**Hand-over after the visit: mobile massage station**

The customer supplies equipment to physiotherapy clinics and leases most of it, so its own technicians repair it on site. Its therapists tire after a few deep-tissue sessions a day. It wants a robotic massage station: a wheeled cabinet with an arm that presses a warmed head on the back of a person lying on the clinic's own couch. Volume is 200 a year, at a middle price.

**Treatment**
- Field: 450 mm along the spine by 300 mm across. Its near edge lies 200 mm in from the couch edge that the station is parked against. Backs lie 650 to 750 mm above the floor.
- Force: 20 to 80 N, also while stroking. Payload: 5 kg, head included.
- Tool face: ISO 9409-1-50-4-M6, for the customer's other tools.
- Contact face: about 40 °C, never above 43 °C.
- Massage oil gets everywhere.

**Safety**
- Patient and therapist can each stop it. The therapist's stop gets thumped with 150 N.
- After a stop or a power cut, one person lifts the head off the patient without tools, with 200 N at most.
- It must not tip with the arm stretched out under full payload.

**Moving and supply**
- One person pushes it through a clear door of 850 mm. Mass: 135 kg at most.
- The grip is 950 to 1,100 mm above the floor and bears 400 N of leaning.
- 220 V, 1,000 W.

**Use and service**
- The therapist works from either side of the station and turns the screen to suit. Screens have a VESA 75 mount.
- A technician must be able to take the arm off without removing the front and top covers.

We build small series: sheet metal, turning and milling. There is no money for large moulds, and a few fitters assemble each station by hand.

# The design

### What the couch asks of the arm

Stroking at 80 N with a skin friction of 0.5 adds 40 N of drag. The head must stay square to the back over the whole field, so the arm gets six axes. The links are 408 and 376 mm, and the wrist adds 108 mm.

The cabinet's front carries the arm on a shoulder that slopes 25°. This puts the J2 axis 1,072 mm above the floor and 252 mm behind the base's front edge. For the far corner on the lowest back, the wrist centre lies 752 mm forward, 225 mm aside and 216 mm down from J2. The arm's side offset is 130 mm, so √(752² + 225² − 130²) − 108 = 666 mm. With the drop, J4 stands 700 mm from J2, and the links give 784 mm.

| Choice | Taken | Weighed | Why it loses |
|---|---|---|---|
| Arm's base | sloped shoulder | flat top, J2 at 1,149 mm | J4 would stand about 750 mm out, almost straight, where small moves need fast elbow turns |
| Joints | two sizes, three of each | one large size | about 3 kg more at each wrist joint adds 3 × 9.81 × (0.78 + 0.78 + 0.89) = 72 N m to J2, which has 8 to spare |
| Leads to the head | hose outside the arm | through the joints | the wrist's bore is 7.8 mm and holds a 3.5 mm power cable; a 6 mm lead does not fit beside it |
| Covers | vacuum formed | injection moulded | large moulds for 200 sets a year |

### Torque, axis by axis

Each joint stacks an output flange, strain wave reducer with crossed roller bearing, frameless motor, brake, two encoders and drive board. The large motor gives 1.45 × 120 × 0.7 = 122 N m. The small one gives 0.25 × 100 × 0.7 = 17.5 N m, but its reducer carries 14 continuously.

| Axis | Asked, N m | Rated, N m |
|---|---|---|
| J1 | 112 × sin 25° + 40 × 0.9 = 83 | 120 |
| J2 | 112, estimated: payload 5 × 9.81 × 0.89 = 44, the rest the arm itself | 120 |
| J3 | about 46, at full payload | 120 |
| J4 | 80 × 0.108 + 40 × 0.206 = 17, less 4 to 5 for the wrist's own weight | 14 |
| J5 | 40 × 0.206 = 8 | 14 |
| J6 | 40 × 0.04 = 2 | 14 |

J2 and J4 have little in hand, and that stays open. Before release the arm's weights have to be summed and both joints tested warm. If J2 falls short, it needs a stronger motor, which its reducer can bear up to 140 N m; J4 would need a larger reducer, which adds weight to J2. The brakes hold 2 × 120 = 240 and 0.4 × 100 = 40 N m.

The upper arm is a 90 mm tube with a bore of 84 mm. At 112 N m its stress is 112,000 / 17,260 = 6.5 MPa, so stiffness and joint size set its diameter.

### Oil, seams and cables

A moulded nitrile seal fills each 4 mm seam. White nitrile bands cover the radial screws that join the modules.

Power and signal run from board to board through the hollow joints. The pair carries 48 V supply current, not motor phases, so two cables are enough. A stainless tube shields them from the spinning rotor.

The head's heater, camera and release leads go through the outside hose. Their slack limits J1 to ±45° and narrows J4, J5 and J6. The near corner of the field needs 26° of aim plus 15° for the side offset, 41° in all.

### The warm head

A six-axis force sensor sits between the tool flange and the head. The contact face is an 80 mm stainless disc over a 15 W heater, held at 40 °C. A bimetal thermostat commonly strays by 3 °C or more, so one set to 43 °C could let the face reach 46 °C. The heater therefore carries an electronic cut-out, with its own sensor, which opens at 41.5 °C, give or take 0.5 °C. No track may warm that sensor's spot; the heater's specification doesn't say so yet.

Heat stored in the heater still flows into the disc after the cut, so the heater is a printed circuit only 0.25 mm thick. At 15 W its 2 g run about 6 °C hotter than the 120 g of steel under them, counted here as 100, and add 2 × 1 × 6 / (100 × 0.5) = 0.2 °C. A second's lag of the sensor adds 15 / (100 × 0.5) = 0.3 °C. That makes 42 + 0.2 + 0.3 = 42.5 °C at most. A silicone foil of 1 mm, with 6 g about 10 °C hotter, would add 6 × 1.3 × 10 / (100 × 0.5) = 1.6 °C instead of 0.2 and reach 43.9 °C. The nylon tip insulates it and twists off four pins. Spring contacts join the heater, so no lead has to be unplugged.

### Stopping without pinning the patient

The stop button and the patient's hand switch lie in series in both channels of a safety relay. Either one cuts the heater and tells the controller to ease the head off. After 0.5 s the relay cuts the brakes' feed and the arm's supply, whatever the controller does.

A sunk button on the head then opens the brakes of J1 to J3 from a battery, while their shorted motors damp the arm. I estimate 150 N to lift the head. With no hand under it, it sinks at 25 to 105 mm/s while the button is held. The wrist stays braked, so nobody can wind the leads round it.

### A cart that stays upright

The base is a 20 mm steel plate with four splayed feet, about 39 kg. With the arm straight forward, the 112 N m at J2 becomes 112 − 198 × 0.169 = 79 N m about the front castors in their worst swivel. The plate alone holds 39 × 9.81 × 0.33 = 126 N m.

A welded frame of 30 × 3 mm square tube carries the arm, shelves, screen post and handle, so the covers carry no arm load. The handle is a cast loop, 54 mm high and 14 mm thick. Leaning on its rear bar with 400 N gives 200 × 269 = 54 N m at each rear screw, about 10 MPa in the 12 mm left there.

### Pieces at 200 a year

| Pieces | Material | Process and what it asks |
|---|---|---|
| Base plate, frame | mild steel S235 | laser cut or sawn; the arm's threads are drilled after welding |
| Shelves, brackets | galvanised DX51D | laser cut, plain folds |
| Large covers | ABS V0, 3 mm | vacuum formed, so each needs a clear pull; openings cut afterwards |
| Rear panel | steel DC01 | laser cut, two folds |
| Joint housings, elbow | A356 | gravity die cast round a sand core, then machined at seats and ports |
| Handle | A356 | sand cast flat, with draft from half its height |
| Carriers, end plates, arm foot, tool flange, upper arm | 6061-T6 | turned, then drilled |
| Output flanges | 7075-T6 | turned |
| Rotor shafts; cable tubes | C45; stainless 304 | turned; the shafts ground at seats and seals |
| Joint caps; seam seals | ABS; nitrile | small moulds, which 600 or more of each size a year can bear |
| Head shell, tip, hose clamps | PA12 | printed, no tooling |

Reducers, motors, brakes, bearings, supplies, controller, computer, screen with its arm, and castors are bought.

### Building and servicing

1. Build the six modules on the bench and join them on a fixture from the foot outward. Thread the cables and close the caps.
2. Bolt the frame to the base plate, then fit the wired shelves.
3. Screw on the top cover and front panel from the open sides.
4. Lower the arm through the 166 mm opening until the two dowels in its foot enter the frame's top plate, and drive four M8 screws from above.
5. Slide the side shells on to their front pins and set two screws in each through the rear opening.
6. Fit handle, screen and rear panel.

To take the arm off, the technician removes the rear panel, the handle and one side shell, frees hose and leads, peels off the collar and undoes four screws.

### Check against the brief

| Target | Verdict |
|---|---|
| Field 450 × 300 mm, backs at 650 to 750 mm | met: J4 at 700 of 784 mm, J1 at 41 of 45° |
| 20 to 80 N, stroking | to be tested; J4 at 12 to 13 of 14 N m |
| Payload 5 kg | not shown: J2 at 112 of 120 N m is an estimate with the head 0.89 m out; with the wrist turned up it lies further out, which has to be summed with the arm's weights |
| ISO tool face, VESA 75 | met: four M6 on a 50 mm circle, 31.5 mm bore, 6 mm dowel; four M4 at 75 × 75 mm |
| About 40 °C, 43 °C at most | to be tested: set to 40 °C; if the control fails, the cut-out holds the face to 42.5 °C by estimate |
| Massage oil | to be tested |
| Two stops | met: stop button and patient's hand switch, each in both channels of the relay |
| 150 N on the stop button | to be tested; it sits on the cover's curved rear, which is stiffer than a flat |
| Head lifted with 200 N | to be tested; estimate 150 N |
| No tipping | met straight forward, with 79 of the 126 N m that the plate alone holds; tilt test for other directions, where straight sideways gives 112 − 198 × 0.268 = 59 of 39 × 9.81 × 0.278 = 106 N m |
| 850 mm door | met only with the castors trailing, at 765 mm; one rear brake pedal turned outward makes it about 836 mm, one on each side about 907 mm, too wide. This stays open: the rear castors must sit at least 29 mm further in on each side, or have pedals shorter by as much. Until then it has to roll straight up to the door and not be reversed in it |
| 135 kg | met by estimate: 118 kg |
| Grip height; 400 N | height met: 1,033 mm; 400 N to be tested at the welds to the frame, with about 10 MPa in the handle and (200 × 289 / 40 + 100) × 72 / 1,534 = 73 MPa in its steel spacers |
| 220 V, 1,000 W | to be tested; 4.5 A × 220 V = 990 VA leaves no slack. The arm may draw 15 × 48 = 720 W, so the 24 V loads and both supplies' losses have to be added to that, and the arm's 15 A limit lowered if the sum passes 1,000 W |
| Screen turns to either side | met: ±165° |
| Arm off with front and top covers on | met: the 158 mm foot passes the 166 mm opening |
| Middle price | not costed; bought parts and made pieces have to be priced at 200 a year |

Two further risks remain. The arm's travel is limited by the controller's safety board, without hard stops. Before release it has to be tested that the board cuts the brakes' feed and the arm's supply past every joint's limit, whatever the software that moves the arm does, and that hose and leads have slack for as far as the arm then runs on. Nor does the software sense where the screen stands: swung low over the arm's base, it could be hit. A nose on the screen arm's knuckle therefore ends its drop at the normal height, at the cost of the lower settings. Leaning the screen 12° sideways still lowers a corner by 215 × sin 12° = 45 mm, and with the tilt added the lowest corner hangs about 170 mm under the ball joint. The post ends at 1,120 mm, so this corner comes down to 1,120 + 42 + 167 − 170 = 1,159 mm above the floor, 12 mm lower than the top of J1's cap, and can still be hit. The screen's upper corner is in the way too: with J3 folded back past about 110°, which no treatment asks for, J4's cap runs into it. So the nose alone misses the need. A height for the post and a limit for J3 that together keep arm and screen apart have still to be worked out; the model doesn't have them, and they hold up its release. Scanning with the arm leaning forward avoids the screen at its normal height, and the therapist must be told about the rest. Before release every move of the arm has to be checked with the screen swung and tilted as far as it goes.

design.py (build123d, millimetres) builds the pieces and their assembly, and ends with product, the parts list, where each made piece names the folder of its shop programs. Its other words: bodies: what moves as one, the first standing still; joins: how the copies of a body hold; joints: a tree, each at 0 in the pose drawn; stops: copies that meet at the end of a range; couples: gears, screws, belts and cables; cables: drawn only; order: each copy with the way it comes from, and how far; show: about six seconds of the product at work; yearly: how many are made in a year; spec: the ratings, loads, sizes and flows of such a product; drives: what moves each axis; tools: tool points with their payload. Part 1 of 4:

FILE: design.py
"""Mobile massage robot: a wheeled cabinet with a six-axis arm, a warmed treatment head and a touchscreen."""

import math
from collections import namedtuple
from functools import cache
from types import SimpleNamespace

from build123d import *


# ---------------------------------------------------------------- arm
TILT = 25  # lean of the base axis toward the couch
SHOULDER_Z = 1010  # where the base axis leaves the black panel
SEAM_SUNK = 3  # the seam of J1 lies this far under the panel
UPPER_ARM, FOREARM = 408, 376
ELBOW_DROP, ELBOW_REACH = 56, 70  # seam of J3 to the forearm's axis; axis of J3 to the forearm's seam
UPPER_D, UPPER_BORE = 90, 84
FORE_D, FORE_WALL = 76, 3
POSE = (0, 35, 127, -108, 93, -110)  # J1 to J6, from the arm standing straight along the base axis
LIMITS = (180, 90, 160, 175, 180, 360)  # to each side, of the bare arm
HOSE_LIMITS = {"J1": (-45, 45), "J4": (-115, 25), "J5": (55, 125), "J6": (-155, -65)}  # what the controller's safety board allows while hose and head leads are fitted
GAP = 2  # half the width of the black seal at each seam
FIT = 0.04  # taken off a spigot's diameter
LEAD = 0.5  # lead-in chamfer
FOOT_D, FOOT_T, FOOT_H, FOOT_PCD = 158, 12, 50, 140

# The two sizes of joint. z runs from the seam into the housing, x out of its side port.
LARGE = SimpleNamespace(
    name="Large", d=124, wall=4.5, nose=16, end=128, top=158, cap_edge=11, cap_wall=2.5,
    port_z=72, port_x=78, port_d=108, spigot=96, grip=14, window=80, band=13, band_t=1.5,
    radial=4, radials=8, radial_l=10, dowel=3, dowel_r=45,
    # reducer, size 25
    ratio=120, pilot=86, seat=20, gear_d=107, gear_pcd=96, bolt=5, bolts=8, bolt_l=40, race=66, race_w=16, spline=31, gear_end=43,
    boss=70, mesh=64, hub=40, out_pcd=42, out_bolt=8, out_bolt_l=16, web=7, centring=26,
    # motor
    carrier_d=86, carrier_t=7, lip_seal=(32, 4), bearing="6805", shaft=25, shaft_bore=19, flats=22.5, clip=(22.9, 1.2, 29), front=54,
    stator=(69, 44, 62, 93), rotor=(30, 65, 90), phase_lead=2, lead_slot=4, carrier_end=95, plate_t=8, plate_screw_l=14, post=3, post_pcd=78,
    # brake, encoders and board
    brake=(64, 14), brake_pcd=56, brake_screw=3, brake_screw_l=20, rings=(46, 31), hub_seat=5.5, board_z=138, board_d=100, board_flat=39, top_stud=6, top_post=12,
    tube=(18, 15), tube_bearing="6703", power="Power", signal="Arm signal", branch=("Wrist", 330),
    # 1.45 N m x 120 x 0.7 gives 122 N m; 5 kg at full reach asks 112 of J2
    rated=120, peak=180, speed=150)
SMALL = SimpleNamespace(
    name="Small", d=82, wall=3.5, nose=10, end=90, top=114, cap_edge=7, cap_wall=2,
    port_z=50, port_x=58, port_d=76, spigot=64, grip=10, window=50, band=10, band_t=1.5,
    radial=3, radials=6, radial_l=10, dowel=3, dowel_r=28.5,
    # reducer, size 14
    ratio=100, pilot=56, seat=13, gear_d=73, gear_pcd=65, bolt=3, bolts=8, bolt_l=25, race=42, race_w=10, spline=19, gear_end=26,
    boss=44, mesh=37, hub=24, out_pcd=27, out_bolt=4, out_bolt_l=10, web=4, centring=16,
    # motor
    carrier_d=58, carrier_t=5, lip_seal=(23, 3), bearing="6803", shaft=17, shaft_bore=12, flats=15, clip=(15.2, 1, 19.6), front=34.5,
    stator=(46, 30, 42, 59), rotor=(22, 44, 57), phase_lead=1.25, lead_slot=3, carrier_end=61, plate_t=6, plate_screw_l=12, post=2.5, post_pcd=52,
    # brake, encoders and board
    brake=(45, 11), brake_pcd=38, brake_screw=2, brake_screw_l=16, rings=(32, 21), hub_seat=4.5, board_z=97, board_d=71, board_flat=26, top_stud=5.5, top_post=10,
    tube=(11, 8.4), tube_bearing="6700", power="Wrist", signal="Signal", branch=("Tool", 55),
    # 0.25 N m x 100 x 0.7 gives 17 N m, and the reducer bears 14 for good; a stroke at 80 N asks 12 of J4
    rated=14, peak=28, speed=180)
BEARINGS = {"6805": (25, 37, 7, 28.8), "6803": (17, 26, 5, 19.9), "6703": (17, 23, 4, 19), "6700": (10, 15, 4, 11.6)}  # bore, outside, width, inner ring's outside
SIZES = {j.name: j for j in (LARGE, SMALL)}
BOARD_T, CAP_LIP = 1.6, 3
CAP_BEAD = (0.6, 2.5)  # round a cap's rim: proud and high
BAND_STRETCH = 1  # a seam band's free bore is this much smaller than its groove
BAND_HOLE = (4, 180)  # in a small band, over the screw on the cap's side: diameter and angle
PRESS = 0.03  # a press fit's hole is this much smaller in diameter than what is pressed in
WAVE_GAP, BUSH_WALL = 0.6, 0.6  # room for the wave washer; wall of the cables' bushes
SEAL_LIP, SEAL_STRETCH = 0.6, 0.02  # how far a seam seal's lip is bent, and by what part its bore is stretched
SUNK = 0.3  # countersunk heads lie this far under their face
POST_ANGLES = (60, 180, 300)
PLATE_ANGLES = (30, 150, 270)  # the end plate's screws

# ---------------------------------------------------------------- head; z from the seam of J6, the face at -z
HEAD_D, NECK_D, HEAD_WALL = 106, 81, 2.5
NECK_END, FLARE_END, SHELL_END = -30, -52, -103
TIP_D, TIP_TOP, HEAD_LENGTH = 98, -110, 156
FLANGE_FACE = -22
SENSOR_D, SENSOR_H = 74, 30
CORE_D, CORE_BORE, CORE_WEB = 74, 62, 7
FACE_D = 80  # the warmed contact face
HEATER_T, CUT_OUT = 0.25, (16, 10, 2)  # the heater's circuit is thin, so that it stores little heat; its cut-out: long, wide and high

# ---------------------------------------------------------------- cabinet
SKIN = 3  # wall of the formed covers
HALF_WIDTH, SEAM_Y, TRIM_W = 210, 162, 12
BODY_Z, TOP_Z = 214, 1080
FRONT_X, REAR_X, LEAN = 146, -422, 2.5  # at the bottom; both faces lean in
CROWN = 12  # how far the middle band falls away to the seams
NOSE_R, EDGE_R, TOP_R, BACK_R, HEEL_R = 66, 150, 160, 185, 45  # front corner at the middle and at the seams; top, rear and bottom corners
SIDE_ROUND = (105, 68, 25)  # half axes of the side shells' rounded edge: across, all round, and at the bottom
PANEL_PULL, COVER_PULL = 70, -25  # from upright, toward the front
ARCH_APEX, ARCH_DEPTH, ARCH_R = -176, 124, (200, 90)  # the black panel's round upper end, along the shoulder: apex, depth, radii at the middle and the corners
DOOR_TOP = 850
RING_D, RING_W, RING_T, COLLAR_T, OPENING = 200, 9, 2, 1.5, 166
TRIM_PROUD = 1.5
GLUE_LINE, SEAM_GAP = 0.15, 0.6  # between covers that are bonded, and those that only meet

# ---------------------------------------------------------------- base
CASTOR_H, WHEEL_D, PLATE_T = 135, 100, 20
PLATE_TOP = CASTOR_H + PLATE_T
PLINTH_Z = 204
BEAD_T, BEAD_SPAN = 1.5, (0.5, 6)  # the glue under the cover's edge: thick, and from and to inside the plate's edge
BASE_ROUND = (58, 28, 66)  # half axes of the cover's rounded edge: high, wide, and wider over the feet
# Half the outline, from the front round to the rear: x, y, corner radius.
BASE_OUTLINE = [(172, -168, 120), (292, -292, 35), (247, -350, 35), (28, -234, 400), (-312, -234, 260), (-462, -396, 35), (-520, -346, 35), (-446, -196, 120)]
CASTORS = [(x, y * side) for x, y in ((234, -292), (-460, -334)) for side in (1, -1)]
PLINTH = (-418, 142, 206, 72)  # rear, front, half width, corner radius

# ---------------------------------------------------------------- handle, screen and fittings
HANDLE_AT, HANDLE_RISE = (-230, 946), 16
HANDLE_H, HANDLE_T, HANDLE_LENGTH, HANDLE_R = 54, 14, 315, 150
HANDLE_Y = HALF_WIDTH + 1
HANDLE_BOLTS = (-6, -46)
SPACER_D, SPACER_PILOT, HANDLE_SEAT = 25, 12, 2  # the spacers are welded to the frame; their seats are milled this deep into the handle
POST_AT, POST_D, POST_TOP = (-258, 0), 45, 1120
POST_BORE = 24  # through post and deck, for the plugs of the screen's leads
GLAND_AT, STOP_AT = (-250, 80), (-310, -45)
SCREEN = (430, 268, 30)
SCREEN_LIT = (382, 215)
SCREEN_SWING, SCREEN_LIFT, SCREEN_REACH = -30, 52, 212
SCREEN_PAN, SCREEN_TILT = 18, 15
SWITCH_AT = (-238, 812)
HOSE_D = 32
CLAMP_W, CLAMP_T, CLAMP_GAP = 16, 3, 13  # the gap lies between link and hose
FORE_CLAMPS, UPPER_CLAMP, UPPER_CLAMP_TURN = (24, 222), 134, -140  # along their links; round the upper arm

# ---------------------------------------------------------------- frame and electrics
TUBE, TUBE_WALL, TUBE_R, STEEL = 30, 3, 4, 8
STAND_OFF = 62  # between the frame and the covers
FRAME_Y = HALF_WIDTH - SKIN - STAND_OFF  # the frame's outer faces
FRAME_IN = SKIN + STAND_OFF + TUBE / 2  # the uprights' middles, from the front and rear faces
DECK_Z = TOP_Z - SKIN - STAND_OFF
SHELVES, SHELF_T, SHELF_LIP, SHELF_PLAY = (250, 450, 660), 2, 26, 3
CROSS_TUBES = ((876,), (335, 810))  # heights at the rear and the front
SHELL_BRACKETS, PANEL_BRACKETS, TOP_BRACKET_X = ((365, 785), (405, 745)), ((876,), (290, 560, 835)), -196  # likewise; and along the deck
BRACKET_W, BRACKET_T, BRACKET_FOOT, BRACKET_BACK = 30, 2, 50, 19  # a panel bracket's screw lies this far behind the frame's face
TAB = (20, 30, 5)
DOOR_POSTS, DOOR_POST_L, DOOR_T = (280, 810), 50, 1.5
DOOR_RETURN = 48  # its folded edges shut the corners under the side shells' round heels
RIVET_D, RIVET_HEAD, RIVET_L = 7, 1, 11  # blind rivet nut M5
SETTING = 6.6  # holes for M5 that let covers and shelves be set on the welded frame
SHELL_PIN = SimpleNamespace(thread=5, stud=6, flats=8, collar=3, nose=SETTING - 0.2, land=4, cone=3, tip=2.4, play=1)  # the bracket stands play off its collar
SHELL_SLIDE = 7  # a side shell goes on this far behind its place, and is pushed forward on to its pins

# ================================================================ helpers
PITCH = {2: 0.4, 2.5: 0.45, 3: 0.5, 4: 0.7, 5: 0.8, 6: 1, 8: 1.25, 10: 1.5, 12: 1.75}
CLEAR = {2: 2.4, 2.5: 2.9, 3: 3.4, 4: 4.5, 5: 5.5, 6: 6.6, 8: 9, 10: 11, 12: 13.5}
TAP_DRILL = {2: 1.6, 2.5: 2.05, 3: 2.5, 4: 3.3, 5: 4.2, 6: 5, 8: 6.8, 10: 8.5, 12: 10.2}
PILOT = 2.3  # for a tapping screw of 2.9
RELIEF = {2.5: (1.8, 1.2), 3: (2.2, 1.2), 5: (3.7, 1.6)}  # behind a turned thread: diameter and width
UP, DOWN = (0, 0, 1), (0, 0, -1)
Bore = namedtuple("Bore", "at along d depth tap thread sink ream through", defaults=(0, 0, 0, False, False))


def sin(a):
    return math.sin(math.radians(a))


def cos(a):
    return math.cos(math.radians(a))


def tan(a):
    return math.tan(math.radians(a))


def polar(r, a, z=0):
    return (r * cos(a), r * sin(a), z)


def angles(count, first=0):
    return [first + 360 * k / count for k in range(count)]


def facing(at, way):
    """The place at a point whose z points that way."""
    return Plane(origin=at, z_dir=way).location


def clearance(at, along, size, depth, sunk=None):
    """A through hole for a screw; sunk: countersunk for ISO 10642, with the head so far under the face."""
    return Bore(at, along, CLEAR[size], depth, sink=0 if sunk is None else 2.24 * size + 2 * sunk, through=True)


def tapped(at, along, size, thread, through=False):
    return Bore(at, along, TAP_DRILL[size], thread + (0 if through else 2 * PITCH[size]), size, thread, through=through)


def reamed(at, along, d, depth, through=False):
    return Bore(at, along, d, depth, ream=True, through=through)


def drill(holes):
    """Cuts these holes from the part that is being built."""
    tools = []
    for h in holes:
        r, rim = h.d / 2, (h.tap or h.d) / 2
        points = [(0, -1), (h.sink / 2 + 1, -1), (rim, h.sink / 2 - rim)] if h.sink else [(0, -1), (rim, -1)]
        if h.through:
            points += [(rim, h.depth + 1), (0, h.depth + 1)]
        else:
            points += [(rim, h.thread), (r, h.thread)] * bool(h.tap) + [(r, h.depth), (0, h.depth + 0.6 * r)]
        tools.append(Solid.revolve(Face(Wire.make_polygon([(x, 0, z) for x, z in points])), 360, Axis.Z).moved(facing(h.at, h.along)))
    add(tools, mode=Mode.SUBTRACT)


def threads(holes):
    return [{"male": False, "d": h.tap, "pitch": PITCH[h.tap], "from": list(h.at), "to": list(Vector(h.at) + Vector(h.along) * h.thread)} for h in holes if h.tap]


def corners(points):
    """The corners of a polygon of (x, y) or (x, y, radius): the start, middle and end of each one's arc, or its one point."""
    out = []
    for k, p in enumerate(points):
        a, b, c = (Vector(*q[:2]) for q in (points[k - 1], p, points[(k + 1) % len(points)]))
        if len(p) < 3 or not p[2]:
            out.append([b])
            continue
        u, v = (a - b).normalized(), (c - b).normalized()
        half = math.acos(u.dot(v)) / 2
        out.append([b + u * (p[2] / math.tan(half)), b + (u + v).normalized() * (p[2] / math.sin(half) - p[2]), b + v * (p[2] / math.tan(half))])
    return out


def outline(points, plane=Plane.XY):
    """The face inside a polygon with rounded corners."""
    bends, edges = [[plane.from_local_coords(p) for p in c] for c in corners(points)], []
    for this, following in zip(bends, bends[1:] + bends[:1]):
        edges += [Edge.make_three_point_arc(*this)] if len(this) == 3 else []
        edges += [Edge.make_line(this[-1], following[0])] if (this[-1] - following[0]).length > 1e-6 else []
    return Face(Wire(edges))


def inset(points, by):
    """A counterclockwise polygon with its sides moved in, by one amount or by one for each side; its corners stay concentric."""
    by, out = by if isinstance(by, list) else [by] * len(points), []
    for k, p in enumerate(points):
        a, b, c = (Vector(*q[:2]) for q in (points[k - 1], p, points[(k + 1) % len(points)]))
        u, v = (b - a).normalized(), (c - b).normalized()
        turn = u.cross(v).Z
        q = b + (v * by[k - 1] - u * by[k]) / turn
        out.append((q.X, q.Y, p[2] - math.copysign(min(by[k - 1], by[k]), turn) if len(p) > 2 and p[2] else 0))
    return out


def oblong(x0, x1, y0, y1, r=0):
    return [(x0, y0, r), (x1, y0, r), (x1, y1, r), (x0, y1, r)]


def chamfered(section):
    """A section of (r, z) or (r, z, chamfer) as plain points."""
    out = []
    for k, p in enumerate(section):
        b = Vector(*p[:2])
        ways = [(Vector(*q[:2]) - b).normalized() * p[2] for q in (section[k - 1], section[(k + 1) % len(section)])] if len(p) > 2 else [Vector()]
        out += [((b + w).X, (b + w).Y) for w in ways]
    return out


def turned(section, mode=Mode.ADD, at=Location()):
    """Revolves a section of (r, z) or (r, z, chamfer) about z, into the part that is being built."""
    rounded(chamfered(section), mode, at)


def rounded(section, mode=Mode.ADD, at=Location()):
    """Revolves a section of (r, z) or (r, z, radius) about z, into the part that is being built."""
    add(Solid.revolve(outline(section, Plane.XZ), 360, Axis.Z).moved(at * Rot(0, 0, 173)), mode=mode)


def stud_section(d, shoulder, tip):
    """A turned thread, from the axis at its tip to its relief at the shoulder."""
    neck, wide = RELIEF[d]
    end = shoulder + math.copysign(wide, tip - shoulder)
    return [(0, tip), (d / 2, tip, (d - neck) / 2), (d / 2, end), (neck / 2, end), (neck / 2, shoulder)]


def hexagon(flats, z0, z1):
    prism([polar(flats / 2 / cos(30), a) for a in angles(6)], z0, z1)


def ring(outer, bore, z0, z1, mode=Mode.ADD, at=Location()):
    turned([(bore / 2, z0), (outer / 2, z0), (outer / 2, z1), (bore / 2, z1)], mode, at)


def prism(points, z0, z1, mode=Mode.ADD, plane=Plane.XY):
    extrude(outline(points, plane.offset(z0)), amount=z1 - z0, dir=plane.z_dir, mode=mode)


def block(x0, x1, y0, y1, z0, z1, mode=Mode.ADD, r=0):
    prism(oblong(x0, x1, y0, y1, r), z0, z1, mode)


def lofted(faces):
    return Solid.make_loft([f.outer_wire() for f in faces])


# ================================================================ cabinet covers
def slope_z(x):
    return SHOULDER_Z - x * tan(TILT)


def side_view(sunk, nose_r, lift=0, wall=0):
    """The cabinet seen from the side, sunk so far under its middle; counterclockwise in x and z."""
    nose_z = (slope_z(FRONT_X) - BODY_Z) / (1 - tan(TILT) * tan(LEAN)) + BODY_Z
    points = [(FRONT_X, BODY_Z), (FRONT_X - (nose_z - BODY_Z) * tan(LEAN), nose_z), ((SHOULDER_Z - TOP_Z) / tan(TILT), TOP_Z),
              (REAR_X + (TOP_Z - BODY_Z) * tan(LEAN), TOP_Z), (REAR_X, BODY_Z)]
    radii = [HEEL_R - wall, nose_r - sunk, TOP_R - sunk, BACK_R - sunk, HEEL_R - wall]
    return [(x, z, r) for (x, z, _), r in zip(inset(points, [sunk] * 4 + [lift]), radii)]


def across(y):
    return Plane.XZ.offset(-y)


@cache
def band(wall=0.0):
    """The crowned middle of the cabinet, so far under its surface; it runs on past the seams and the bottom."""
    reach = SEAM_Y + 12
    fall = [(y, (y / SEAM_Y) ** 2) for y in (-reach, 0, reach)]
    return lofted([outline(side_view(wall + CROWN * f, NOSE_R + (EDGE_R - NOSE_R) * f, wall - 90), across(y)) for y, f in fall])


def oval(a, b, t, wall=0.0):
    """The point at this angle of a quarter ellipse, so far inside it."""
    normal = Vector(b * sin(t), a * cos(t)).normalized()
    return a * sin(t) - wall * normal.X, b * cos(t) - wall * normal.Y


@cache
def flank(wall=0.0):
    """The near side of the cabinet outside the seam, so far under its surface."""
    a, b, heel = SIDE_ROUND
    first, faces = math.degrees(math.asin((SEAM_Y - HALF_WIDTH + a) / a)), []
    for t in range(26, 91, 8):
        y, out = oval(a, b, t, wall)
        under = min((oval(a, heel, k / 20, wall) for k in range(1801)), key=lambda p: abs(p[0] - y))[1]
        faces.append(outline(side_view(CROWN + b * cos(first) - out, EDGE_R, 1 + heel * cos(first) - under, wall), across(a - HALF_WIDTH - y)))
    return lofted(faces)


VENTS = [(-286 + 10 * k + 4 * row, 258 + 9 * row) for row in range(3) for k in range(13)]
VENT_D = 4
SPACER_HOLE = 36  # under the handle, with room for the shell's slide
HANDLE = Pos(HANDLE_AT[0], 0, HANDLE_AT[1]) * Rot(0, HANDLE_RISE, 0)
HOLDER_SCREWS = [(SWITCH_AT[0], SWITCH_AT[1] + dz) for dz in (0, 24)]
CORD_ENTRY = (-332, 256)
CORD_THREAD = (10, 8)  # of the cord's grommet: diameter and length


def side_shell_holes(side):
    """side: -1 on the near side, which also carries the hand switch."""
    spots = [(x, z, VENT_D) for x, z in VENTS] + [(p.X + SHELL_SLIDE / 2, p.Z, SPACER_HOLE) for p in ((HANDLE * Pos(s, 0, 0)).position for s in HANDLE_BOLTS)]
    spots += [(x, z, CLEAR[3]) for x, z in HOLDER_SCREWS if side < 0] + [(*CORD_ENTRY, CORD_THREAD[0])] * (side < 0)
    return [Bore((x, side * HALF_WIDTH, z), (0, -side, 0), d, 8, through=True) for x, z, d in spots]


@cache
def shell_blank():
    with BuildPart() as shell:
        add(flank())
        block(-600, 300, -SEAM_Y - SEAM_GAP, 0, 0, 1200, Mode.SUBTRACT)
        add(flank(SKIN), mode=Mode.SUBTRACT)
    return shell.part


def make_near_shell():
    with BuildPart() as shell:
        add(shell_blank())
        drill(side_shell_holes(-1))
    return shell.part


def make_far_shell():
    with BuildPart() as shell:
        add(shell_blank().mirror(Plane.XZ))
        drill(side_shell_holes(1))
    return shell.part


# The front panel and the top cover are drawn with z along the pull of their forming tools; trim, ring and collar square to the shoulder.
PANEL, COVER = Rot(0, PANEL_PULL, 0), Rot(0, COVER_PULL, 0)
SHOULDER = Pos(0, 0, SHOULDER_Z) * Rot(0, TILT, 0)
PANEL_Y = SEAM_Y - TRIM_W
ARCH_END = ARCH_APEX + ARCH_DEPTH


def seen(place, point):
    return (place.inverse() * Pos(point)).position


def arch(outer=False, end=ARCH_END):
    """The black panel's round upper end on the shoulder, or the outer edge of the trim round it."""
    half, apex = (SEAM_Y + 3, ARCH_APEX - TRIM_W) if outer else (PANEL_Y, ARCH_APEX)
    flat, corner = (ARCH_R[0] + TRIM_W, ARCH_R[1] + TRIM_W) if outer else ARCH_R
    knee = apex + 0.27 * half
    return [(end + 1, half), (knee, half, corner), (apex - flat * (1 / cos(15) - 1), 0, flat), (knee, -half, corner), (end + 1, -half)]


def on_shoulder(points, z0=-60, z1=20):
    return Solid.extrude(outline(points, Plane.XY.offset(z0)), (0, 0, z1 - z0)).moved(SHOULDER)


def slab(place, x0, x1, half, z0, z1):
    return Solid.make_box(x1 - x0, 2 * half, z1 - z0, Plane((x0, -half, z0))).moved(place)


def layer(outer, inner, within, place):
    """What lies between two depths of the band and inside a solid, in the frame place."""
    found = max((band(outer) & within).cut(band(inner)).solids(), key=lambda s: s.volume)
    return found.moved(place.inverse())


PANEL_FOOT = seen(PANEL, (FRONT_X - CROWN - SKIN, 0, BODY_Z))
COVER_FOOT = seen(COVER, (REAR_X + (DOOR_TOP - BODY_Z) * tan(LEAN) + CROWN, 0, DOOR_TOP))


def make_front_panel():
    within = slab(PANEL, -1200, PANEL_FOOT.X, PANEL_Y - GLUE_LINE, 0, 800) & slab(Location(), -220, 200, SEAM_Y, 150, 1100)
    corners_off = on_shoulder(oblong(-300, ARCH_END, -170, 170), -150).cut(on_shoulder(arch(), -160, 30))
    with BuildPart() as panel:
        add(layer(0, SKIN, within.cut(corners_off), PANEL))
        ring(OPENING, 0, -30, 10, Mode.SUBTRACT, PANEL.inverse() * SHOULDER)  # the arm's foot goes through here
    return panel.part


def on_back(x, y):
    """The place on the cabinet's rounded back, with z square to it."""
    centre_z, r = TOP_Z - BACK_R, BACK_R - CROWN * (y / SEAM_Y) ** 2
    centre_x = REAR_X + (centre_z - BODY_Z) * tan(LEAN) + BACK_R / cos(LEAN)
    rise = math.sqrt(r ** 2 - (x - centre_x) ** 2)
    return facing((x, y, centre_z + rise), ((x - centre_x) / r, 2 * CROWN * y / SEAM_Y ** 2, rise / r))


STOP = on_back(*STOP_AT)
GLAND_D = 40
COVER_HOLES = [(POST_AT, POST_D + 2), (GLAND_AT, GLAND_D + 2)]


def moved(place, holes):
    turn = Location((0, 0, 0), place.orientation)
    return [h._replace(at=tuple((place * Pos(h.at)).position), along=tuple((turn * Pos(h.along)).position)) for h in holes]


def top_cover_holes():
    upright = [Bore((*at, TOP_Z), DOWN, d, 30, through=True) for at, d in COVER_HOLES]
    return moved(COVER.inverse(), upright + moved(STOP, [Bore((0, 0, 0), DOWN, 22.5, 2 * SKIN, through=True)]))


def make_top_cover():
    within = slab(COVER, -300, 400, SEAM_Y, COVER_FOOT.Z, 1300) & slab(SHOULDER, -500, ARCH_END, SEAM_Y + 5, -400, 20)
    with BuildPart() as cover:
        add(layer(0, SKIN, within.cut(on_shoulder(arch(True))), COVER))
        drill(top_cover_holes())
    return cover.part


def make_arch_trim():
    within = (on_shoulder(inset(arch(True), [SEAM_GAP] * 4 + [0])) & slab(SHOULDER, -300, ARCH_END, SEAM_Y, -70, 30)).cut(on_shoulder(arch(), -70, 30))
    with BuildPart() as trim:
        add(layer(-TRIM_PROUD, 2 * SKIN, within, SHOULDER))
    return trim.part


def make_side_trim():
    """Drawn flat: x forward, y up, z through its width. Its foot shuts the corner under the side shell's round heel."""
    fall = ((SEAM_Y - TRIM_W / 2) / SEAM_Y) ** 2
    sunk, nose_r = CROWN * fall - TRIM_PROUD, NOSE_R + (EDGE_R - NOSE_R) * fall
    outer, inner = side_view(sunk, nose_r), side_view(sunk + 12, nose_r)
    ends = [(SHOULDER * Pos(ARCH_END, 0, -depth)).position for depth in (sunk, sunk + 12)]
    with BuildPart() as trim:
        prism([outer[0][:2], outer[1], (ends[0].X, ends[0].Z), (ends[1].X, ends[1].Z), inner[1], (inner[0][0] - HEEL_R * tan(LEAN), BODY_Z + HEEL_R), (inner[0][0] - HEEL_R, BODY_Z + 6), (inner[0][0] - HEEL_R, BODY_Z)], 0, TRIM_W)
    return trim.part


TAPE = 0.05  # under the ring and the collar
CROWN_R = SEAM_Y ** 2 / (2 * CROWN) + TAPE
COLLAR_D, COLLAR_BORE = RING_D - 2 * RING_W - 1, LARGE.port_d + 5


def crowned_ring(outer, bore, thick):
    """Lies on the shoulder, bent to its crown."""
    with BuildPart() as strip:
        with BuildSketch(Plane.YZ), Locations((0, TAPE - CROWN_R)):
            Circle(CROWN_R + thick)
            Circle(CROWN_R, mode=Mode.SUBTRACT)
        extrude(amount=outer, both=True)
        ring(outer, bore, -30, 10, Mode.INTERSECT)
    return strip.part


def make_trim_ring():
    return crowned_ring(RING_D, RING_D - 2 * RING_W, RING_T)


def make_collar_half():
    """Two of them close the opening round the arm, inside the trim ring; they peel off to let the arm's foot out."""
    with BuildPart() as collar:
        add(crowned_ring(COLLAR_D, COLLAR_BORE, COLLAR_T))
        block(-RING_D, RING_D, -RING_D, GLUE_LINE, -30, 10, Mode.SUBTRACT)
    return collar.part


# ================================================================ base
def base_outline(by=0.0, tips=0.0):
    """Counterclockwise; tips: how much further the four feet are drawn in."""
    whole = [(x, -y, r) for x, y, r in BASE_OUTLINE] + BASE_OUTLINE[::-1]
    return inset(whole, [by + tips * (k % 4 == 1) for k in range(len(whole))])


PLINTH_OPENING = oblong(PLINTH[0] + 24, PLINTH[1] - 24, 24 - PLINTH[2], PLINTH[2] - 24, PLINTH[3] - 24)


@cache
def base_skin(wall=0.0):
    """The base cover, so far under its surface: it rounds off as a quarter ellipse, and more gently over the feet."""
    high, side, feet = BASE_ROUND
    wall *= 1.04  # an ellipse with shorter axes lies nearer than they are shorter
    return lofted([outline(base_outline(side - (side - wall) * cos(t), feet * (1 - cos(t))), Plane.XY.offset(PLINTH_Z - high + (high - wall) * sin(t))) for t in range(2, 91, 11)])


def make_base_cover():
    with BuildPart() as cover:
        add(base_skin())
        block(-700, 400, -500, 500, 100, PLATE_TOP + BEAD_T, Mode.SUBTRACT)
        add(base_skin(SKIN), mode=Mode.SUBTRACT)
        prism(PLINTH_OPENING, PLATE_TOP, PLINTH_Z + 1, Mode.SUBTRACT)
    return cover.part


def make_base_bead():
    """Elastic, so that the cover can grow and shrink on the steel plate."""
    with BuildPart() as bead:
        prism(base_outline(BEAD_SPAN[0]), 0, BEAD_T)
        prism(base_outline(BEAD_SPAN[1]), 0, BEAD_T, Mode.SUBTRACT)
    return bead.part


def make_base_trim():
    with BuildPart() as trim:
        prism(oblong(PLINTH[0], PLINTH[1], -PLINTH[2], PLINTH[2], PLINTH[3]), 0, BODY_Z - PLINTH_Z)
        prism(PLINTH_OPENING, 0, BODY_Z - PLINTH_Z, Mode.SUBTRACT)
    return trim.part


# ================================================================ handle
def handle_holes():
    return [clearance((s, side * (HANDLE_Y + HANDLE_T), 0), (0, -side, 0), 8, HANDLE_T, SUNK) for s in HANDLE_BOLTS for side in (1, -1)]


def handle_body():
    """Drawn level, with the centres of its round ends on the y axis; its faces have draft from half its height."""
    middle, r, thick = HANDLE_Y + HANDLE_T / 2, HANDLE_H / 2, HANDLE_T / 2
    thin = thick - r * tan(1.5)
    with BuildPart() as handle:
        with BuildLine() as path:
            FilletPolyline((0, -middle), (-HANDLE_LENGTH, -middle), (-HANDLE_LENGTH, middle), (0, middle), radius=HANDLE_R)
        sweep(outline([(thick, 0), (thin, r, 5), (-thin, r, 5), (-thick, 0), (-thin, -r, 5), (thin, -r, 5)], Plane.YZ.shift_origin((0, -middle, 0))), path=path.line)
        for side in (1, -1):
            revolve(outline([(0, -thick), (r, -thin, 5), (r, thin, 5), (0, thick)], Plane((0, side * middle, 0), UP, (1, 0, 0))), Axis.Y, 180)
    return handle.part


SEAT_END, SEAT_LOW, SEAT_R = HANDLE_BOLTS[1] - SPACER_D, -SPACER_D / 2 - 1, 8


def make_handle():
    with BuildPart() as handle:
        add(handle_body())
        block(SEAT_END, HANDLE_H, -HANDLE_Y - HANDLE_SEAT, HANDLE_Y + HANDLE_SEAT, SEAT_LOW, HANDLE_H, Mode.SUBTRACT, SEAT_R)
        drill(handle_holes())
    return handle.part


COVER_T = 1


def make_handle_cover():
    """Hides the two bolts at each end of the handle."""
    with BuildPart() as cover:
        with BuildSketch():
            SlotOverall(76, 26)
        extrude(amount=COVER_T)
    return cover.part


# ================================================================ arm: housings, links and caps
def port_place(j):
    """Where the next joint's seam lies on a housing, with z out of the port."""
    return Pos(j.port_x, 0, j.port_z) * Rot(0, 90, 0)


def radial_spots(j):
    return [(a, -GAP - j.band / 2) for a in angles(j.radials, 90 + 180 / j.radials)]


def port_holes(j, place, under=None):
    """The radial screws' holes and the dowel's hole of a port that faces +z of place; under: the radius at the screws' heads."""
    r = under or j.port_d / 2 - j.band_t
    holes = [clearance(polar(r, a, z), polar(-1, a), j.radial, r - j.spigot / 2, SUNK) for a, z in radial_spots(j)]
    return moved(place, holes + [reamed((0, j.dowel_r, -GAP - j.grip), DOWN, j.dowel, j.dowel + 1)])


def spigot_holes(j, depth, through=True):
    """Their mates in a spigot that points to -z."""
    holes = [tapped(polar(j.spigot / 2, a, z), polar(-1, a), j.radial, depth, through) for a, z in radial_spots(j)]
    return holes + [Bore((0, j.dowel_r, -GAP - j.grip), UP, j.dowel + 0.1, j.dowel + 1)]


def cut_port(j, place):
    """Bore, band groove and holes of a port."""
    r, floor = j.spigot / 2, -GAP - j.grip
    turned([(0, floor), (r, floor), (r, -GAP - LEAD), (r + LEAD + 1, 1 - GAP), (0, 1 - GAP)], Mode.SUBTRACT, place)
    ring(j.port_d + 6, j.port_d - 2 * j.band_t, -GAP - j.band, 0, Mode.SUBTRACT, place)
    drill(port_holes(j, place))


@cache
def housing_skin(name, stock=0.0):
    """The T of a joint's housing, solid; stock lengthens its three ends."""
    j = SIZES[name]
    with BuildPart() as skin:
        rounded([(0, -20), (j.d / 2, -20), (j.d / 2, j.end + 20), (0, j.end + 20)])
        ring(j.port_d, 0, -j.port_x, stock - GAP, at=port_place(j))
        fillet([e for e in skin.edges() if e.geom_type == GeomType.BSPLINE], 0.4 * j.wall)
        nose = [(j.port_d / 2, GAP - stock), (j.port_d / 2, GAP + 1), (j.d / 2 + 0.5, j.nose), (j.d, j.nose), (j.d, -30), (0, -30), (0, GAP - stock)]
        turned(nose, Mode.SUBTRACT)
        ring(2 * j.d, 0, j.end + CAP_LIP + stock, j.end + 30, Mode.SUBTRACT)
    return skin.part


def lip_d(j):
    """The cap's cone seats on this lip, so that a knock on the cap goes into the housing and not into the board's pillars."""
    return j.d - 2 * j.cap_wall - 0.6


def gear_bolts(j):
    return angles(j.bolts, 180 / j.bolts)


def housing_holes(j):
    return [tapped(polar(j.gear_pcd / 2, a, GAP), UP, j.bolt, j.seat - GAP, True) for a in gear_bolts(j)]


def make_housing(j):
    bore, pilot = j.d / 2 - j.wall, j.pilot / 2
    with BuildPart() as housing:
        add(housing_skin(j.name))
        turned([(0, 0), (pilot, 0), (pilot, j.seat - LEAD), (pilot + LEAD, j.seat), (bore, j.seat), (bore, j.end + 5), (0, j.end + 5)], Mode.SUBTRACT)
        ring(j.d + 8, lip_d(j), j.end, j.end + 5, Mode.SUBTRACT)
        ring(j.window, 0, -j.port_x, 0, Mode.SUBTRACT, port_place(j))  # the cables' way
        cut_port(j, port_place(j))
        drill(housing_holes(j))
    return housing.part


def make_large_housing():
    return make_housing(LARGE)


def make_small_housing():
    return make_housing(SMALL)


def cap_floor(j):
    """Where the cap's bosses rest on the posts."""
    return j.board_z + BOARD_T + j.top_post


def cap_body(j):
    """Drawn at its place on the housing."""
    r, w, h, (proud, high) = j.d / 2, j.cap_wall, j.top - j.end, CAP_BEAD
    bead = [(r + proud, j.end), (r + proud - 0.1, j.end + high - proud, 1), (r - 0.1, j.end + high)]
    outer = bead + [(r - 0.06 * h, j.top - j.cap_edge * 0.7, j.cap_edge), (r - j.cap_edge, j.top, j.cap_edge), (0, j.top)]
    inner = [(0, j.top - w), (r - j.cap_edge - 0.4 * w, j.top - w, j.cap_edge - w), (r - 0.06 * h - w, j.top - j.cap_edge * 0.7 - 0.4 * w, j.cap_edge - w), (r - w, j.end)]
    return outer + inner


def cap_head(j):
    """Room for the head of a cap's screw."""
    return 1.7 * j.post + 0.6


def make_cap(j):
    head = cap_head(j)
    with BuildPart() as cap:
        rounded(cap_body(j))
        for a in POST_ANGLES:
            at = Pos(polar(j.post_pcd / 2, a))
            turned([(0, cap_floor(j)), (head / 2 + 1.4, cap_floor(j)), (head / 2 + 1.6, j.top - 1), (0, j.top - 1)], at=at)
            turned([(0, cap_floor(j) - 1), (CLEAR[j.post] / 2, cap_floor(j) - 1), (CLEAR[j.post] / 2, j.top - 3), (head / 2 + 0.2, j.top - 3), (head / 2 + 0.4, j.top + 1), (0, j.top + 1)], Mode.SUBTRACT, at)
    return cap.part


def make_large_cap():
    return make_cap(LARGE)


def make_small_cap():
    return make_cap(SMALL)


def band_sizes(j):
    """Outside, bore, from and to."""
    return j.port_d - BAND_STRETCH, j.port_d - 2 * j.band_t - BAND_STRETCH, 0.2, j.band - 0.2


def band_holes(j):
    d, a = BAND_HOLE
    return [Bore(polar(band_sizes(j)[0] / 2, a, j.band / 2), polar(-1, a), d, j.band_t, through=True)] if j is SMALL else []


def make_band(j):
    """An elastic ring, stretched into a port's groove; it covers the screws and shuts their holes. Drawn free."""
    with BuildPart() as strip:
        ring(*band_sizes(j))
        if band_holes(j):
            drill(band_holes(j))
    return strip.part


def make_large_band():
    return make_band(LARGE)


def make_small_band():
    return make_band(SMALL)


def make_face_seal(j):
    """Moulded for the seam, which is too narrow for a stock V-ring. Its body is stretched on the spigot, and only its thin lip rubs on the housing, well inside the face's edge. Drawn free."""
    bore, rim, lip, tip = (1 - SEAL_STRETCH) * j.spigot / 2, j.port_d / 2 + 0.3, j.port_d / 2 - 2.7, GAP + SEAL_LIP
    with BuildPart() as seal:
        rounded([(bore, -GAP), (rim, -GAP, 0.5), (rim, 0.4, 0.5), (bore + 1.8, 0.4), (lip, tip - 0.8), (lip - 0.3, tip), (bore, 0.6)])
    return seal.part


def make_large_face_seal():
    return make_face_seal(LARGE)


def make_small_face_seal():
    return make_face_seal(SMALL)


def foot_section():
    j, top = LARGE, FOOT_H - GAP
    return [(j.window / 2, 0, LEAD), (FOOT_D / 2, 0, 1), (FOOT_D / 2, FOOT_T, 1), (j.port_d / 2, FOOT_T), (j.port_d / 2, top, LEAD), (j.spigot / 2, top, LEAD), (j.spigot / 2, top - j.grip), (j.window / 2, top - j.grip, LEAD)]


FOOT_BOLTS = [polar(FOOT_PCD / 2, a) for a in (30, 150, 210, 330)]  # a straight driver passes the housing of J1 and its port from above
FOOT_EARTH = polar(FOOT_PCD / 2, 180, FOOT_T)
FOOT_DOWELS = [polar(FOOT_PCD / 2, a) for a in (90, 270)]


def foot_holes():
    port = port_holes(LARGE, Pos(0, 0, FOOT_H), LARGE.port_d / 2)
    return port + [clearance(p, UP, 8, FOOT_T) for p in FOOT_BOLTS] + [reamed(p, UP, 6, FOOT_T, True) for p in FOOT_DOWELS] + [tapped(FOOT_EARTH, DOWN, 5, FOOT_T, True)]


def make_arm_foot():
    """Under the shoulder panel."""
    with BuildPart() as foot:
        turned(foot_section())
        drill(foot_holes())
    return foot.part


UPPER_LENGTH = UPPER_ARM - 2 * LARGE.port_x


def upper_section():
    """z from the seam at the port of J2 to that of J3."""
    j = LARGE
    end = [(UPPER_BORE / 2, -GAP - j.grip), (j.spigot / 2 - FIT / 2, -GAP - j.grip, LEAD), (j.spigot / 2 - FIT / 2, -GAP + 0.2), (j.port_d / 2, -GAP + 0.2, LEAD), (j.port_d / 2, 6), (UPPER_D / 2 + 3, 14), (UPPER_D / 2, 40)]
    return end + [(r, UPPER_LENGTH - z, *c) for r, z, *c in end[::-1]]


def upper_holes():
    near = spigot_holes(LARGE, (LARGE.spigot - UPPER_BORE) / 2)
    return near + [h._replace(at=(h.at[0], -h.at[1], UPPER_LENGTH - h.at[2]), along=(h.along[0], -h.along[1], -h.along[2])) for h in near]


def make_upper_arm():
    with BuildPart() as tube:
        turned(upper_section())
        drill(upper_holes())
    return tube.part


FORE_COLLAR, FORE_PLUG, FORE_SEAT = 14, 25, 70.6  # each end is bonded into a bored seat of the tube
FORE_PIN, FORE_PIN_Z = 4, 25  # a pin clocks each end; the hose clamps cover both
FORE_LENGTH = FOREARM - ELBOW_REACH - SMALL.port_x
FORE_TUBE = FORE_LENGTH - 2 * FORE_COLLAR


def fore_end_section():
    j, plug = SMALL, (FORE_SEAT - GLUE_LINE) / 2
    return [(j.window / 2, -GAP - j.grip, LEAD), (j.spigot / 2 - FIT / 2, -GAP - j.grip, LEAD), (j.spigot / 2 - FIT / 2, GAP), (FORE_D / 2, GAP, LEAD), (FORE_D / 2, FORE_COLLAR), (plug, FORE_COLLAR),
            (plug, FORE_COLLAR + FORE_PLUG, 1), (plug - FORE_WALL, FORE_COLLAR + FORE_PLUG), (plug - FORE_WALL, FORE_COLLAR - 4), (j.window / 2, FORE_COLLAR - 4)]


def fore_end_holes():
    pin = Bore((0, FORE_SEAT / 2, FORE_PIN_Z), (0, -1, 0), FORE_PIN + 0.1, FORE_WALL, through=True)
    return spigot_holes(SMALL, (SMALL.spigot - SMALL.window) / 2) + [pin]


def make_forearm_end():
    with BuildPart() as end:
        turned(fore_end_section())
        drill(fore_end_holes())
    return end.part


def fore_tube_section():
    end = [(FORE_D / 2 - FORE_WALL, FORE_PLUG + 1), (FORE_SEAT / 2, FORE_PLUG + 0.5), (FORE_SEAT / 2, 0, LEAD), (FORE_D / 2, 0)]
    return end + [(r, FORE_TUBE - z, *c) for r, z, *c in end[::-1]]


def fore_tube_holes():
    return [reamed((0, FORE_D / 2, z - FORE_COLLAR), (0, -1, 0), FORE_PIN, FORE_WALL, True) for z in (FORE_PIN_Z, FORE_LENGTH - FORE_PIN_Z)]


def make_forearm_tube():
    with BuildPart() as tube:
        turned(fore_tube_section())
        drill(fore_tube_holes())
    return tube.part


ELBOW_PORT = Pos(ELBOW_REACH, 0, -ELBOW_DROP) * Rot(0, 90, 0)
# Oval sections round the bend: x and z at the inside of the bend, x and z at its outside, half the width.
ELBOW_OUTSIDE = [(54, -15, -54, -15, 54), (54.2, -16, -53, -44, 53.5), (54.8, -17, -39, -75, 51), (55.6, -17.6, -9, -94, 46), (56.6, -17.9, 27, -96, 40.5), (58, -18, 58, -94, 38)]
ELBOW_INSIDE = [(40, -20, -40, -20, 40), (45, -22, -47, -42, 47), (48, -23.5, -35, -72, 46), (50, -25, -7, -89, 41), (51.5, -27, 26, -90, 35), (53, -30, 53, -82, 26)]


def bend_through(rows, past):
    """The solid through these sections, run on straight to so far past the two ports' faces."""
    wires = []
    for x0, z0, x1, z1, half in rows:
        out = Vector(x1 - x0, 0, z1 - z0) / 2
        plane = Plane(((x0 + x1) / 2, 0, (z0 + z1) / 2), out, out.cross(Vector(0, 1, 0)))
        wires.append(Wire([Edge.make_ellipse(out.length, half, plane, a, a + 90) for a in angles(4)]))
    ends = [Solid.extrude(Face(wires[0]), (0, 0, past - GAP - rows[0][1])), Solid.extrude(Face(wires[-1]), (ELBOW_REACH - GAP + past - rows[-1][0], 0, 0))]
    return Solid.make_loft(wires).fuse(*ends)


def make_elbow():
    with BuildPart() as elbow:
        add(bend_through(ELBOW_OUTSIDE, 0))
        add(bend_through(ELBOW_INSIDE, 1), mode=Mode.SUBTRACT)
        cut_port(LARGE, Location())
        cut_port(SMALL, ELBOW_PORT)
    return elbow.part


# ================================================================ inside a joint
# Every piece is drawn at its place in the housing, with z from the seam.
END_STEP = 1  # the rotor shaft's ends are this much thinner than its seats
TUBE_SEAL = (1, 2)  # section and width of the seal between rotor shaft and cable tube
MAGNET_T, READER, READ_GAP = 1.5, (8, 3), 1  # the motor's encoder ring; the read head's width and height, and its air gap
HUB_SCREW = (2.5, 8)
DISC_FLOAT = 1  # the flats run on this far past the brake's disc, so that the springs press it on the fixed plate and both its faces brake
LINER_T = 0.25


def stack(j):
    """The places along z that follow from the sizes."""
    width = BEARINGS[j.bearing][2]
    generator, brake = j.spline + 1, j.carrier_end + j.plate_t
    hub, ring_top = brake + j.brake[1] + 0.5, j.board_z - READER[1] - READ_GAP
    journal = hub + j.hub_seat + 1
    return SimpleNamespace(width=width, rear=j.carrier_end - 1, seal=j.front - 1 - j.lip_seal[1], shaft_start=generator - 3, generator=generator, brake=brake, hub=hub, shaft_end=hub + j.hub_seat,
                           journal=journal, cup=journal + BEARINGS[j.tube_bearing][2], ring_top=ring_top, tube=1.5 - j.web, tube_end=ring_top - 1)


def flatted(j, play=0.0):
    """The rotor shaft's ends: round, with two flats that drive."""
    with BuildSketch() as end:
        Circle((j.shaft - END_STEP + play) / 2)
        Rectangle(j.shaft + 2, j.flats + play, mode=Mode.INTERSECT)
    return end.sketch


def out_bolts(j):
    return [polar(j.out_pcd / 2, a) for a in angles(6)]


def flange_section(j):
    r, low, pocket, tube = (j.spigot - FIT) / 2, -GAP - j.grip, j.out_pcd / 2 + j.out_bolt + 1.5, (j.tube[0] - PRESS) / 2
    return [(j.tube[1] / 2, -j.web, LEAD), (pocket, -j.web), (pocket, low, LEAD), (r, low, LEAD), (r, 0, LEAD), ((j.centring - FIT) / 2, 0), ((j.centring - FIT) / 2, 3, LEAD), (tube, 3, 0.3), (tube, stack(j).tube), (j.tube[1] / 2, stack(j).tube)]


def flange_holes(j):
    return spigot_holes(j, 7.5, False) + [clearance((x, y, -j.web), UP, j.out_bolt, j.web) for x, y, _ in out_bolts(j)]


def make_flange(j):
    with BuildPart() as flange:
        turned(flange_section(j))
        drill(flange_holes(j))
    return flange.part


def cable_tube_section(j):
    z, outer, bore, journal = stack(j), j.tube[0] / 2, j.tube[1] / 2, BEARINGS[j.tube_bearing][0] / 2
    return [(bore, z.tube), (outer, z.tube, 0.3), (outer, z.journal - 1.5), (journal, z.journal - 0.3), (journal, z.tube_end, 0.3), (bore, z.tube_end)]


def make_cable_tube(j):
    """Pressed into the output flange and borne in the encoder hub; it shields the cables from the rotor and carries the joint's encoder ring."""
    with BuildPart() as tube:
        turned(cable_tube_section(j))
    return tube.part


def ring_seat(j):
    """The diameter that centres the motor's encoder ring."""
    return j.rings[1] + 5


def hub_section(j):
    z, outer, cup, seat, shaft = stack(j), j.rings[0] / 2, j.rings[1] / 2 + 1, (BEARINGS[j.tube_bearing][1] - 0.01) / 2, (j.shaft - END_STEP + 0.02) / 2
    spigot, shoulder = (ring_seat(j) - FIT) / 2, z.ring_top - MAGNET_T
    return [(shaft, z.hub, 0.3), (outer, z.hub, 0.3), (outer, shoulder), (spigot, shoulder), (spigot, z.ring_top, 0.3), (cup, z.ring_top), (cup, z.cup), (seat, z.cup, 0.3), (seat, z.journal),
            (seat - 0.8, z.journal), (seat - 0.8, z.shaft_end), (shaft, z.shaft_end)]


def hub_holes(j):
    r = j.rings[0] / 2
    return [tapped((0, side * r, stack(j).hub + j.hub_seat / 2), (0, -side, 0), HUB_SCREW[0], r - (j.shaft - END_STEP) / 2, True) for side in (1, -1)]


def make_encoder_hub(j):
    """Stops on the rotor shaft's end, with two set screws on its flats; it holds the cable tube's bearing and the motor's encoder ring, and comes off to free the brake."""
    with BuildPart() as hub:
        turned(hub_section(j))
        drill(hub_holes(j))
    return hub.part

def carrier_section(j):
    """The front bearing slides in it, against a wave washer."""
    z, (_, seat, width, _), stator = stack(j), BEARINGS[j.bearing], (j.stator[0] + 0.05) / 2
    top, boss = j.gear_end + j.carrier_t, j.gear_end + 3
    return [(j.shaft / 2 + 1, boss), (j.boss / 2, boss), (j.boss / 2, j.gear_end, LEAD), (j.gear_d / 2, j.gear_end, LEAD), (j.gear_d / 2, top), (j.carrier_d / 2, top), (j.carrier_d / 2, j.carrier_end, LEAD),
            (stator, j.carrier_end, LEAD), (stator, j.stator[2]), (stator - 2, j.stator[2]), (stator - 2, j.front + width), (seat / 2, j.front + width, 0.3), (seat / 2, j.front - WAVE_GAP),
            (j.lip_seal[0] / 2, j.front - WAVE_GAP, 0.3), (j.lip_seal[0] / 2, z.seal), (j.shaft / 2 + 1, z.seal)]


LEAD_ANGLE, BRAKE_ANGLE = -27, -15  # where the motor's and the brake's leads rise


def lead_hole(j):
    return Bore(polar(j.carrier_d / 2, LEAD_ANGLE, j.stator[3] - 5), polar(-1, LEAD_ANGLE), 2 * j.phase_lead + 3.5, (j.carrier_d - j.stator[0]) / 2, through=True)


def carrier_holes(j):
    holes = [clearance(polar(j.gear_pcd / 2, a, j.gear_end), UP, j.bolt, j.carrier_t) for a in gear_bolts(j)]
    holes += [tapped(polar(j.post_pcd / 2, a, j.carrier_end), DOWN, j.post, 7.5) for a in PLATE_ANGLES]
    return holes + [lead_hole(j)]


def make_carrier(j):
    """The stator's leads slide down a slot into their hole, and a slit bush then holds them there."""
    with BuildPart() as carrier:
        turned(carrier_section(j))
        drill(carrier_holes(j))
        prism(oblong(j.stator[1] / 2, j.carrier_d, -j.lead_slot / 2, j.lead_slot / 2), lead_hole(j).at[2], j.carrier_end, Mode.SUBTRACT, Plane.XY.rotated((0, 0, LEAD_ANGLE)))
    return carrier.part


def end_plate_section(j):
    """The rear bearing is bonded in it, and locates the rotor."""
    z, seat, spigot = stack(j), (BEARINGS[j.bearing][1] + 0.03) / 2, j.stator[0] / 2
    return [(seat - 1.5, z.brake), (seat - 1.5, z.rear + z.width), (seat, z.rear + z.width), (seat, j.carrier_end - 1.5, 0.3), (spigot, j.carrier_end - 1.5, 0.3), (spigot, j.carrier_end), (j.carrier_d / 2, j.carrier_end), (j.carrier_d / 2, z.brake, LEAD)]


def brake_bolts(j):
    return [polar(j.brake_pcd / 2, a + 60) for a in POST_ANGLES]


def end_plate_holes(j):
    top = stack(j).brake
    holes = [clearance(polar(j.post_pcd / 2, a, top), DOWN, j.post, j.plate_t) for a in PLATE_ANGLES] + [tapped(polar(j.post_pcd / 2, a, top), DOWN, j.post, j.plate_t, True) for a in POST_ANGLES]
    return holes + [tapped((x, y, top), DOWN, j.brake_screw, j.plate_t + 1.5, True) for x, y, _ in brake_bolts(j)]


def make_end_plate(j):
    with BuildPart() as plate:
        turned(end_plate_section(j))
        drill(end_plate_holes(j))
    return plate.part


def shaft_section(j):
    z, bore, end, seat = stack(j), j.shaft_bore / 2, (j.shaft - END_STEP) / 2, (j.shaft + 0.01) / 2
    abut, core, first = (BEARINGS[j.bearing][3] - 0.5) / 2, (j.rotor[0] - 0.05) / 2, j.front + z.width
    gland, floor = j.tube[0] / 2 + TUBE_SEAL[0], z.shaft_start + TUBE_SEAL[1] + 0.3
    return [(bore, floor), (gland, floor), (gland, z.shaft_start, 0.3), (end, z.shaft_start, 0.3), (end, j.gear_end), (seat, j.gear_end + 1), (seat, first), (abut, first), (abut, first + 2), (core + 1.5, first + 2), (core + 1.5, j.rotor[1]), (core, j.rotor[1]),
            (core, j.rotor[2], 0.3), (abut, j.rotor[2]), (abut, z.rear), (seat, z.rear), (seat, z.brake - 1.5), (end, z.brake - 1), (end, z.shaft_end, 0.3), (bore, z.shaft_end)]


def shaft_flats(j):
    """From and to: under the wave generator, and under the brake disc and the encoder hub."""
    return [(stack(j).shaft_start, j.gear_end), (brake_disc(j)[1] - DISC_FLOAT, stack(j).shaft_end)]


def clip_groove(j):
    """DIN 471: diameter, from and to. Its circlip holds the wave generator against the ends of the flats."""
    return j.clip[0], stack(j).generator - j.clip[1] - 0.1, stack(j).generator


def make_shaft(j):
    with BuildPart() as shaft:
        turned(shaft_section(j))
        ring(j.shaft, *clip_groove(j), Mode.SUBTRACT)
        for z0, z1 in shaft_flats(j):
            for side in (1, -1):
                block(-j.shaft, j.shaft, *sorted((side * j.flats / 2, side * j.shaft)), z0, z1, Mode.SUBTRACT)
    return shaft.part


def pillar_seat(j):
    """The board's hole that fits a pillar's shoulder."""
    return j.post + 0.5


def pillar_ends(j):
    """The sections of its stud in the end plate, and of its shoulder and stud at the board; z from the end plate."""
    length, r = j.board_z - stack(j).brake, (pillar_seat(j) - 0.02) / 2
    shoulder = length + BOARD_T - 0.2
    return stud_section(j.post, 0, 0.5 - j.plate_t), stud_section(j.post, shoulder, length + j.top_stud) + [(r, shoulder, 0.3), (r, length)]


def make_board_pillar(j):
    """Three carry the board. The shoulders of the two beside the read head fit their holes, so that it can't slip over the encoder rings."""
    return make_hex_stud(2 * j.post, *pillar_ends(j))


def board_hole(j):
    return j.tube[0] + 4


def board_outline(j):
    with BuildSketch() as shape:
        Circle(j.board_d / 2)
        with Locations((j.board_flat + j.board_d / 2, 0)):
            Rectangle(j.board_d, j.board_d, mode=Mode.SUBTRACT)
        Circle(board_hole(j) / 2, mode=Mode.SUBTRACT)
        for a, play in zip(POST_ANGLES, (0, 0, 0.2)):
            with Locations(polar(j.post_pcd / 2, a)):
                Circle((pillar_seat(j) + play) / 2, mode=Mode.SUBTRACT)
    return shape.sketch


def make_board(j):
    """Three half bridges with their drivers, shunts, current amplifiers and link capacitors, controller, CAN transceiver, supplies and the brake's output; on a large joint also its release."""
    with BuildPart() as board:
        extrude(board_outline(j), amount=BOARD_T)
        drill([Bore(tuple((at * Pos(x, y)).position), UP, hole, BOARD_T, through=True) for kind, at in sockets(j).values() for x, y, _, hole in PINS[kind]])
    return board.part


def make_large_flange():
    return make_flange(LARGE)


def make_small_flange():
    return make_flange(SMALL)


def make_large_cable_tube():
    return make_cable_tube(LARGE)


def make_small_cable_tube():
    return make_cable_tube(SMALL)


def make_large_encoder_hub():
    return make_encoder_hub(LARGE)


def make_small_encoder_hub():
    return make_encoder_hub(SMALL)


def make_large_motor_carrier():
    return make_carrier(LARGE)


def make_small_motor_carrier():
    return make_carrier(SMALL)


def make_large_end_plate():
    return make_end_plate(LARGE)


def make_small_end_plate():
    return make_end_plate(SMALL)


def make_large_rotor_shaft():
    return make_shaft(LARGE)


def make_small_rotor_shaft():
    return make_shaft(SMALL)


def make_large_board_pillar():
    return make_board_pillar(LARGE)


def make_small_board_pillar():
    return make_board_pillar(SMALL)


def make_large_drive_board():
    return make_board(LARGE)


def make_small_drive_board():
    return make_board(SMALL)


# ---------------------------------------------------------------- the bought parts of a joint
def make_ring(outer, bore, z0, z1):
    with BuildPart() as part:
        ring(outer, bore, z0, z1)
    return part.part


def gear_holes(j):
    return [clearance(polar(j.gear_pcd / 2, a, j.seat), UP, j.bolt, j.gear_end - j.seat) for a in gear_bolts(j)]


def make_outer_race(j):
    """Outer ring of the reducer's crossed roller bearing, with its flange."""
    r, pilot = j.race / 2 + 0.03, (j.pilot - FIT) / 2
    with BuildPart() as race:
        turned([(r, 1), (pilot, 1, LEAD), (pilot, j.seat), (j.gear_d / 2, j.seat), (j.gear_d / 2, j.spline), (r, j.spline)])
        turned([(r - 1, j.race_w / 2 - 3), (r + 2, j.race_w / 2), (r - 1, j.race_w / 2 + 3)], Mode.SUBTRACT)
        drill(gear_holes(j))
    return race.part


def race_holes(j):
    return [tapped(p, UP, j.out_bolt, j.race_w - j.web + 2) for p in out_bolts(j)]


def make_inner_race(j):
    r, middle = j.race / 2, j.race_w / 2
    with BuildPart() as race:
        turned([(j.centring / 2, 0, LEAD), (r, 0), (r, middle - 1.95), (r + 1.95, middle), (r, middle + 1.95), (r, j.race_w), (j.tube[0] / 2 + 1, j.race_w), (j.tube[0] / 2 + 1, 3.5), (j.centring / 2, 3.5)])
        drill(race_holes(j))
    return race.part


def make_circular_spline(j):
    boss = (j.boss - FIT) / 2
    with BuildPart() as spline:
        turned([(j.mesh / 2, j.spline), (j.gear_d / 2, j.spline), (j.gear_d / 2, j.gear_end), (boss, j.gear_end), (boss, j.gear_end + 2.5, LEAD), (j.mesh / 2, j.gear_end + 2.5)])
        drill(gear_holes(j))
    return spline.part
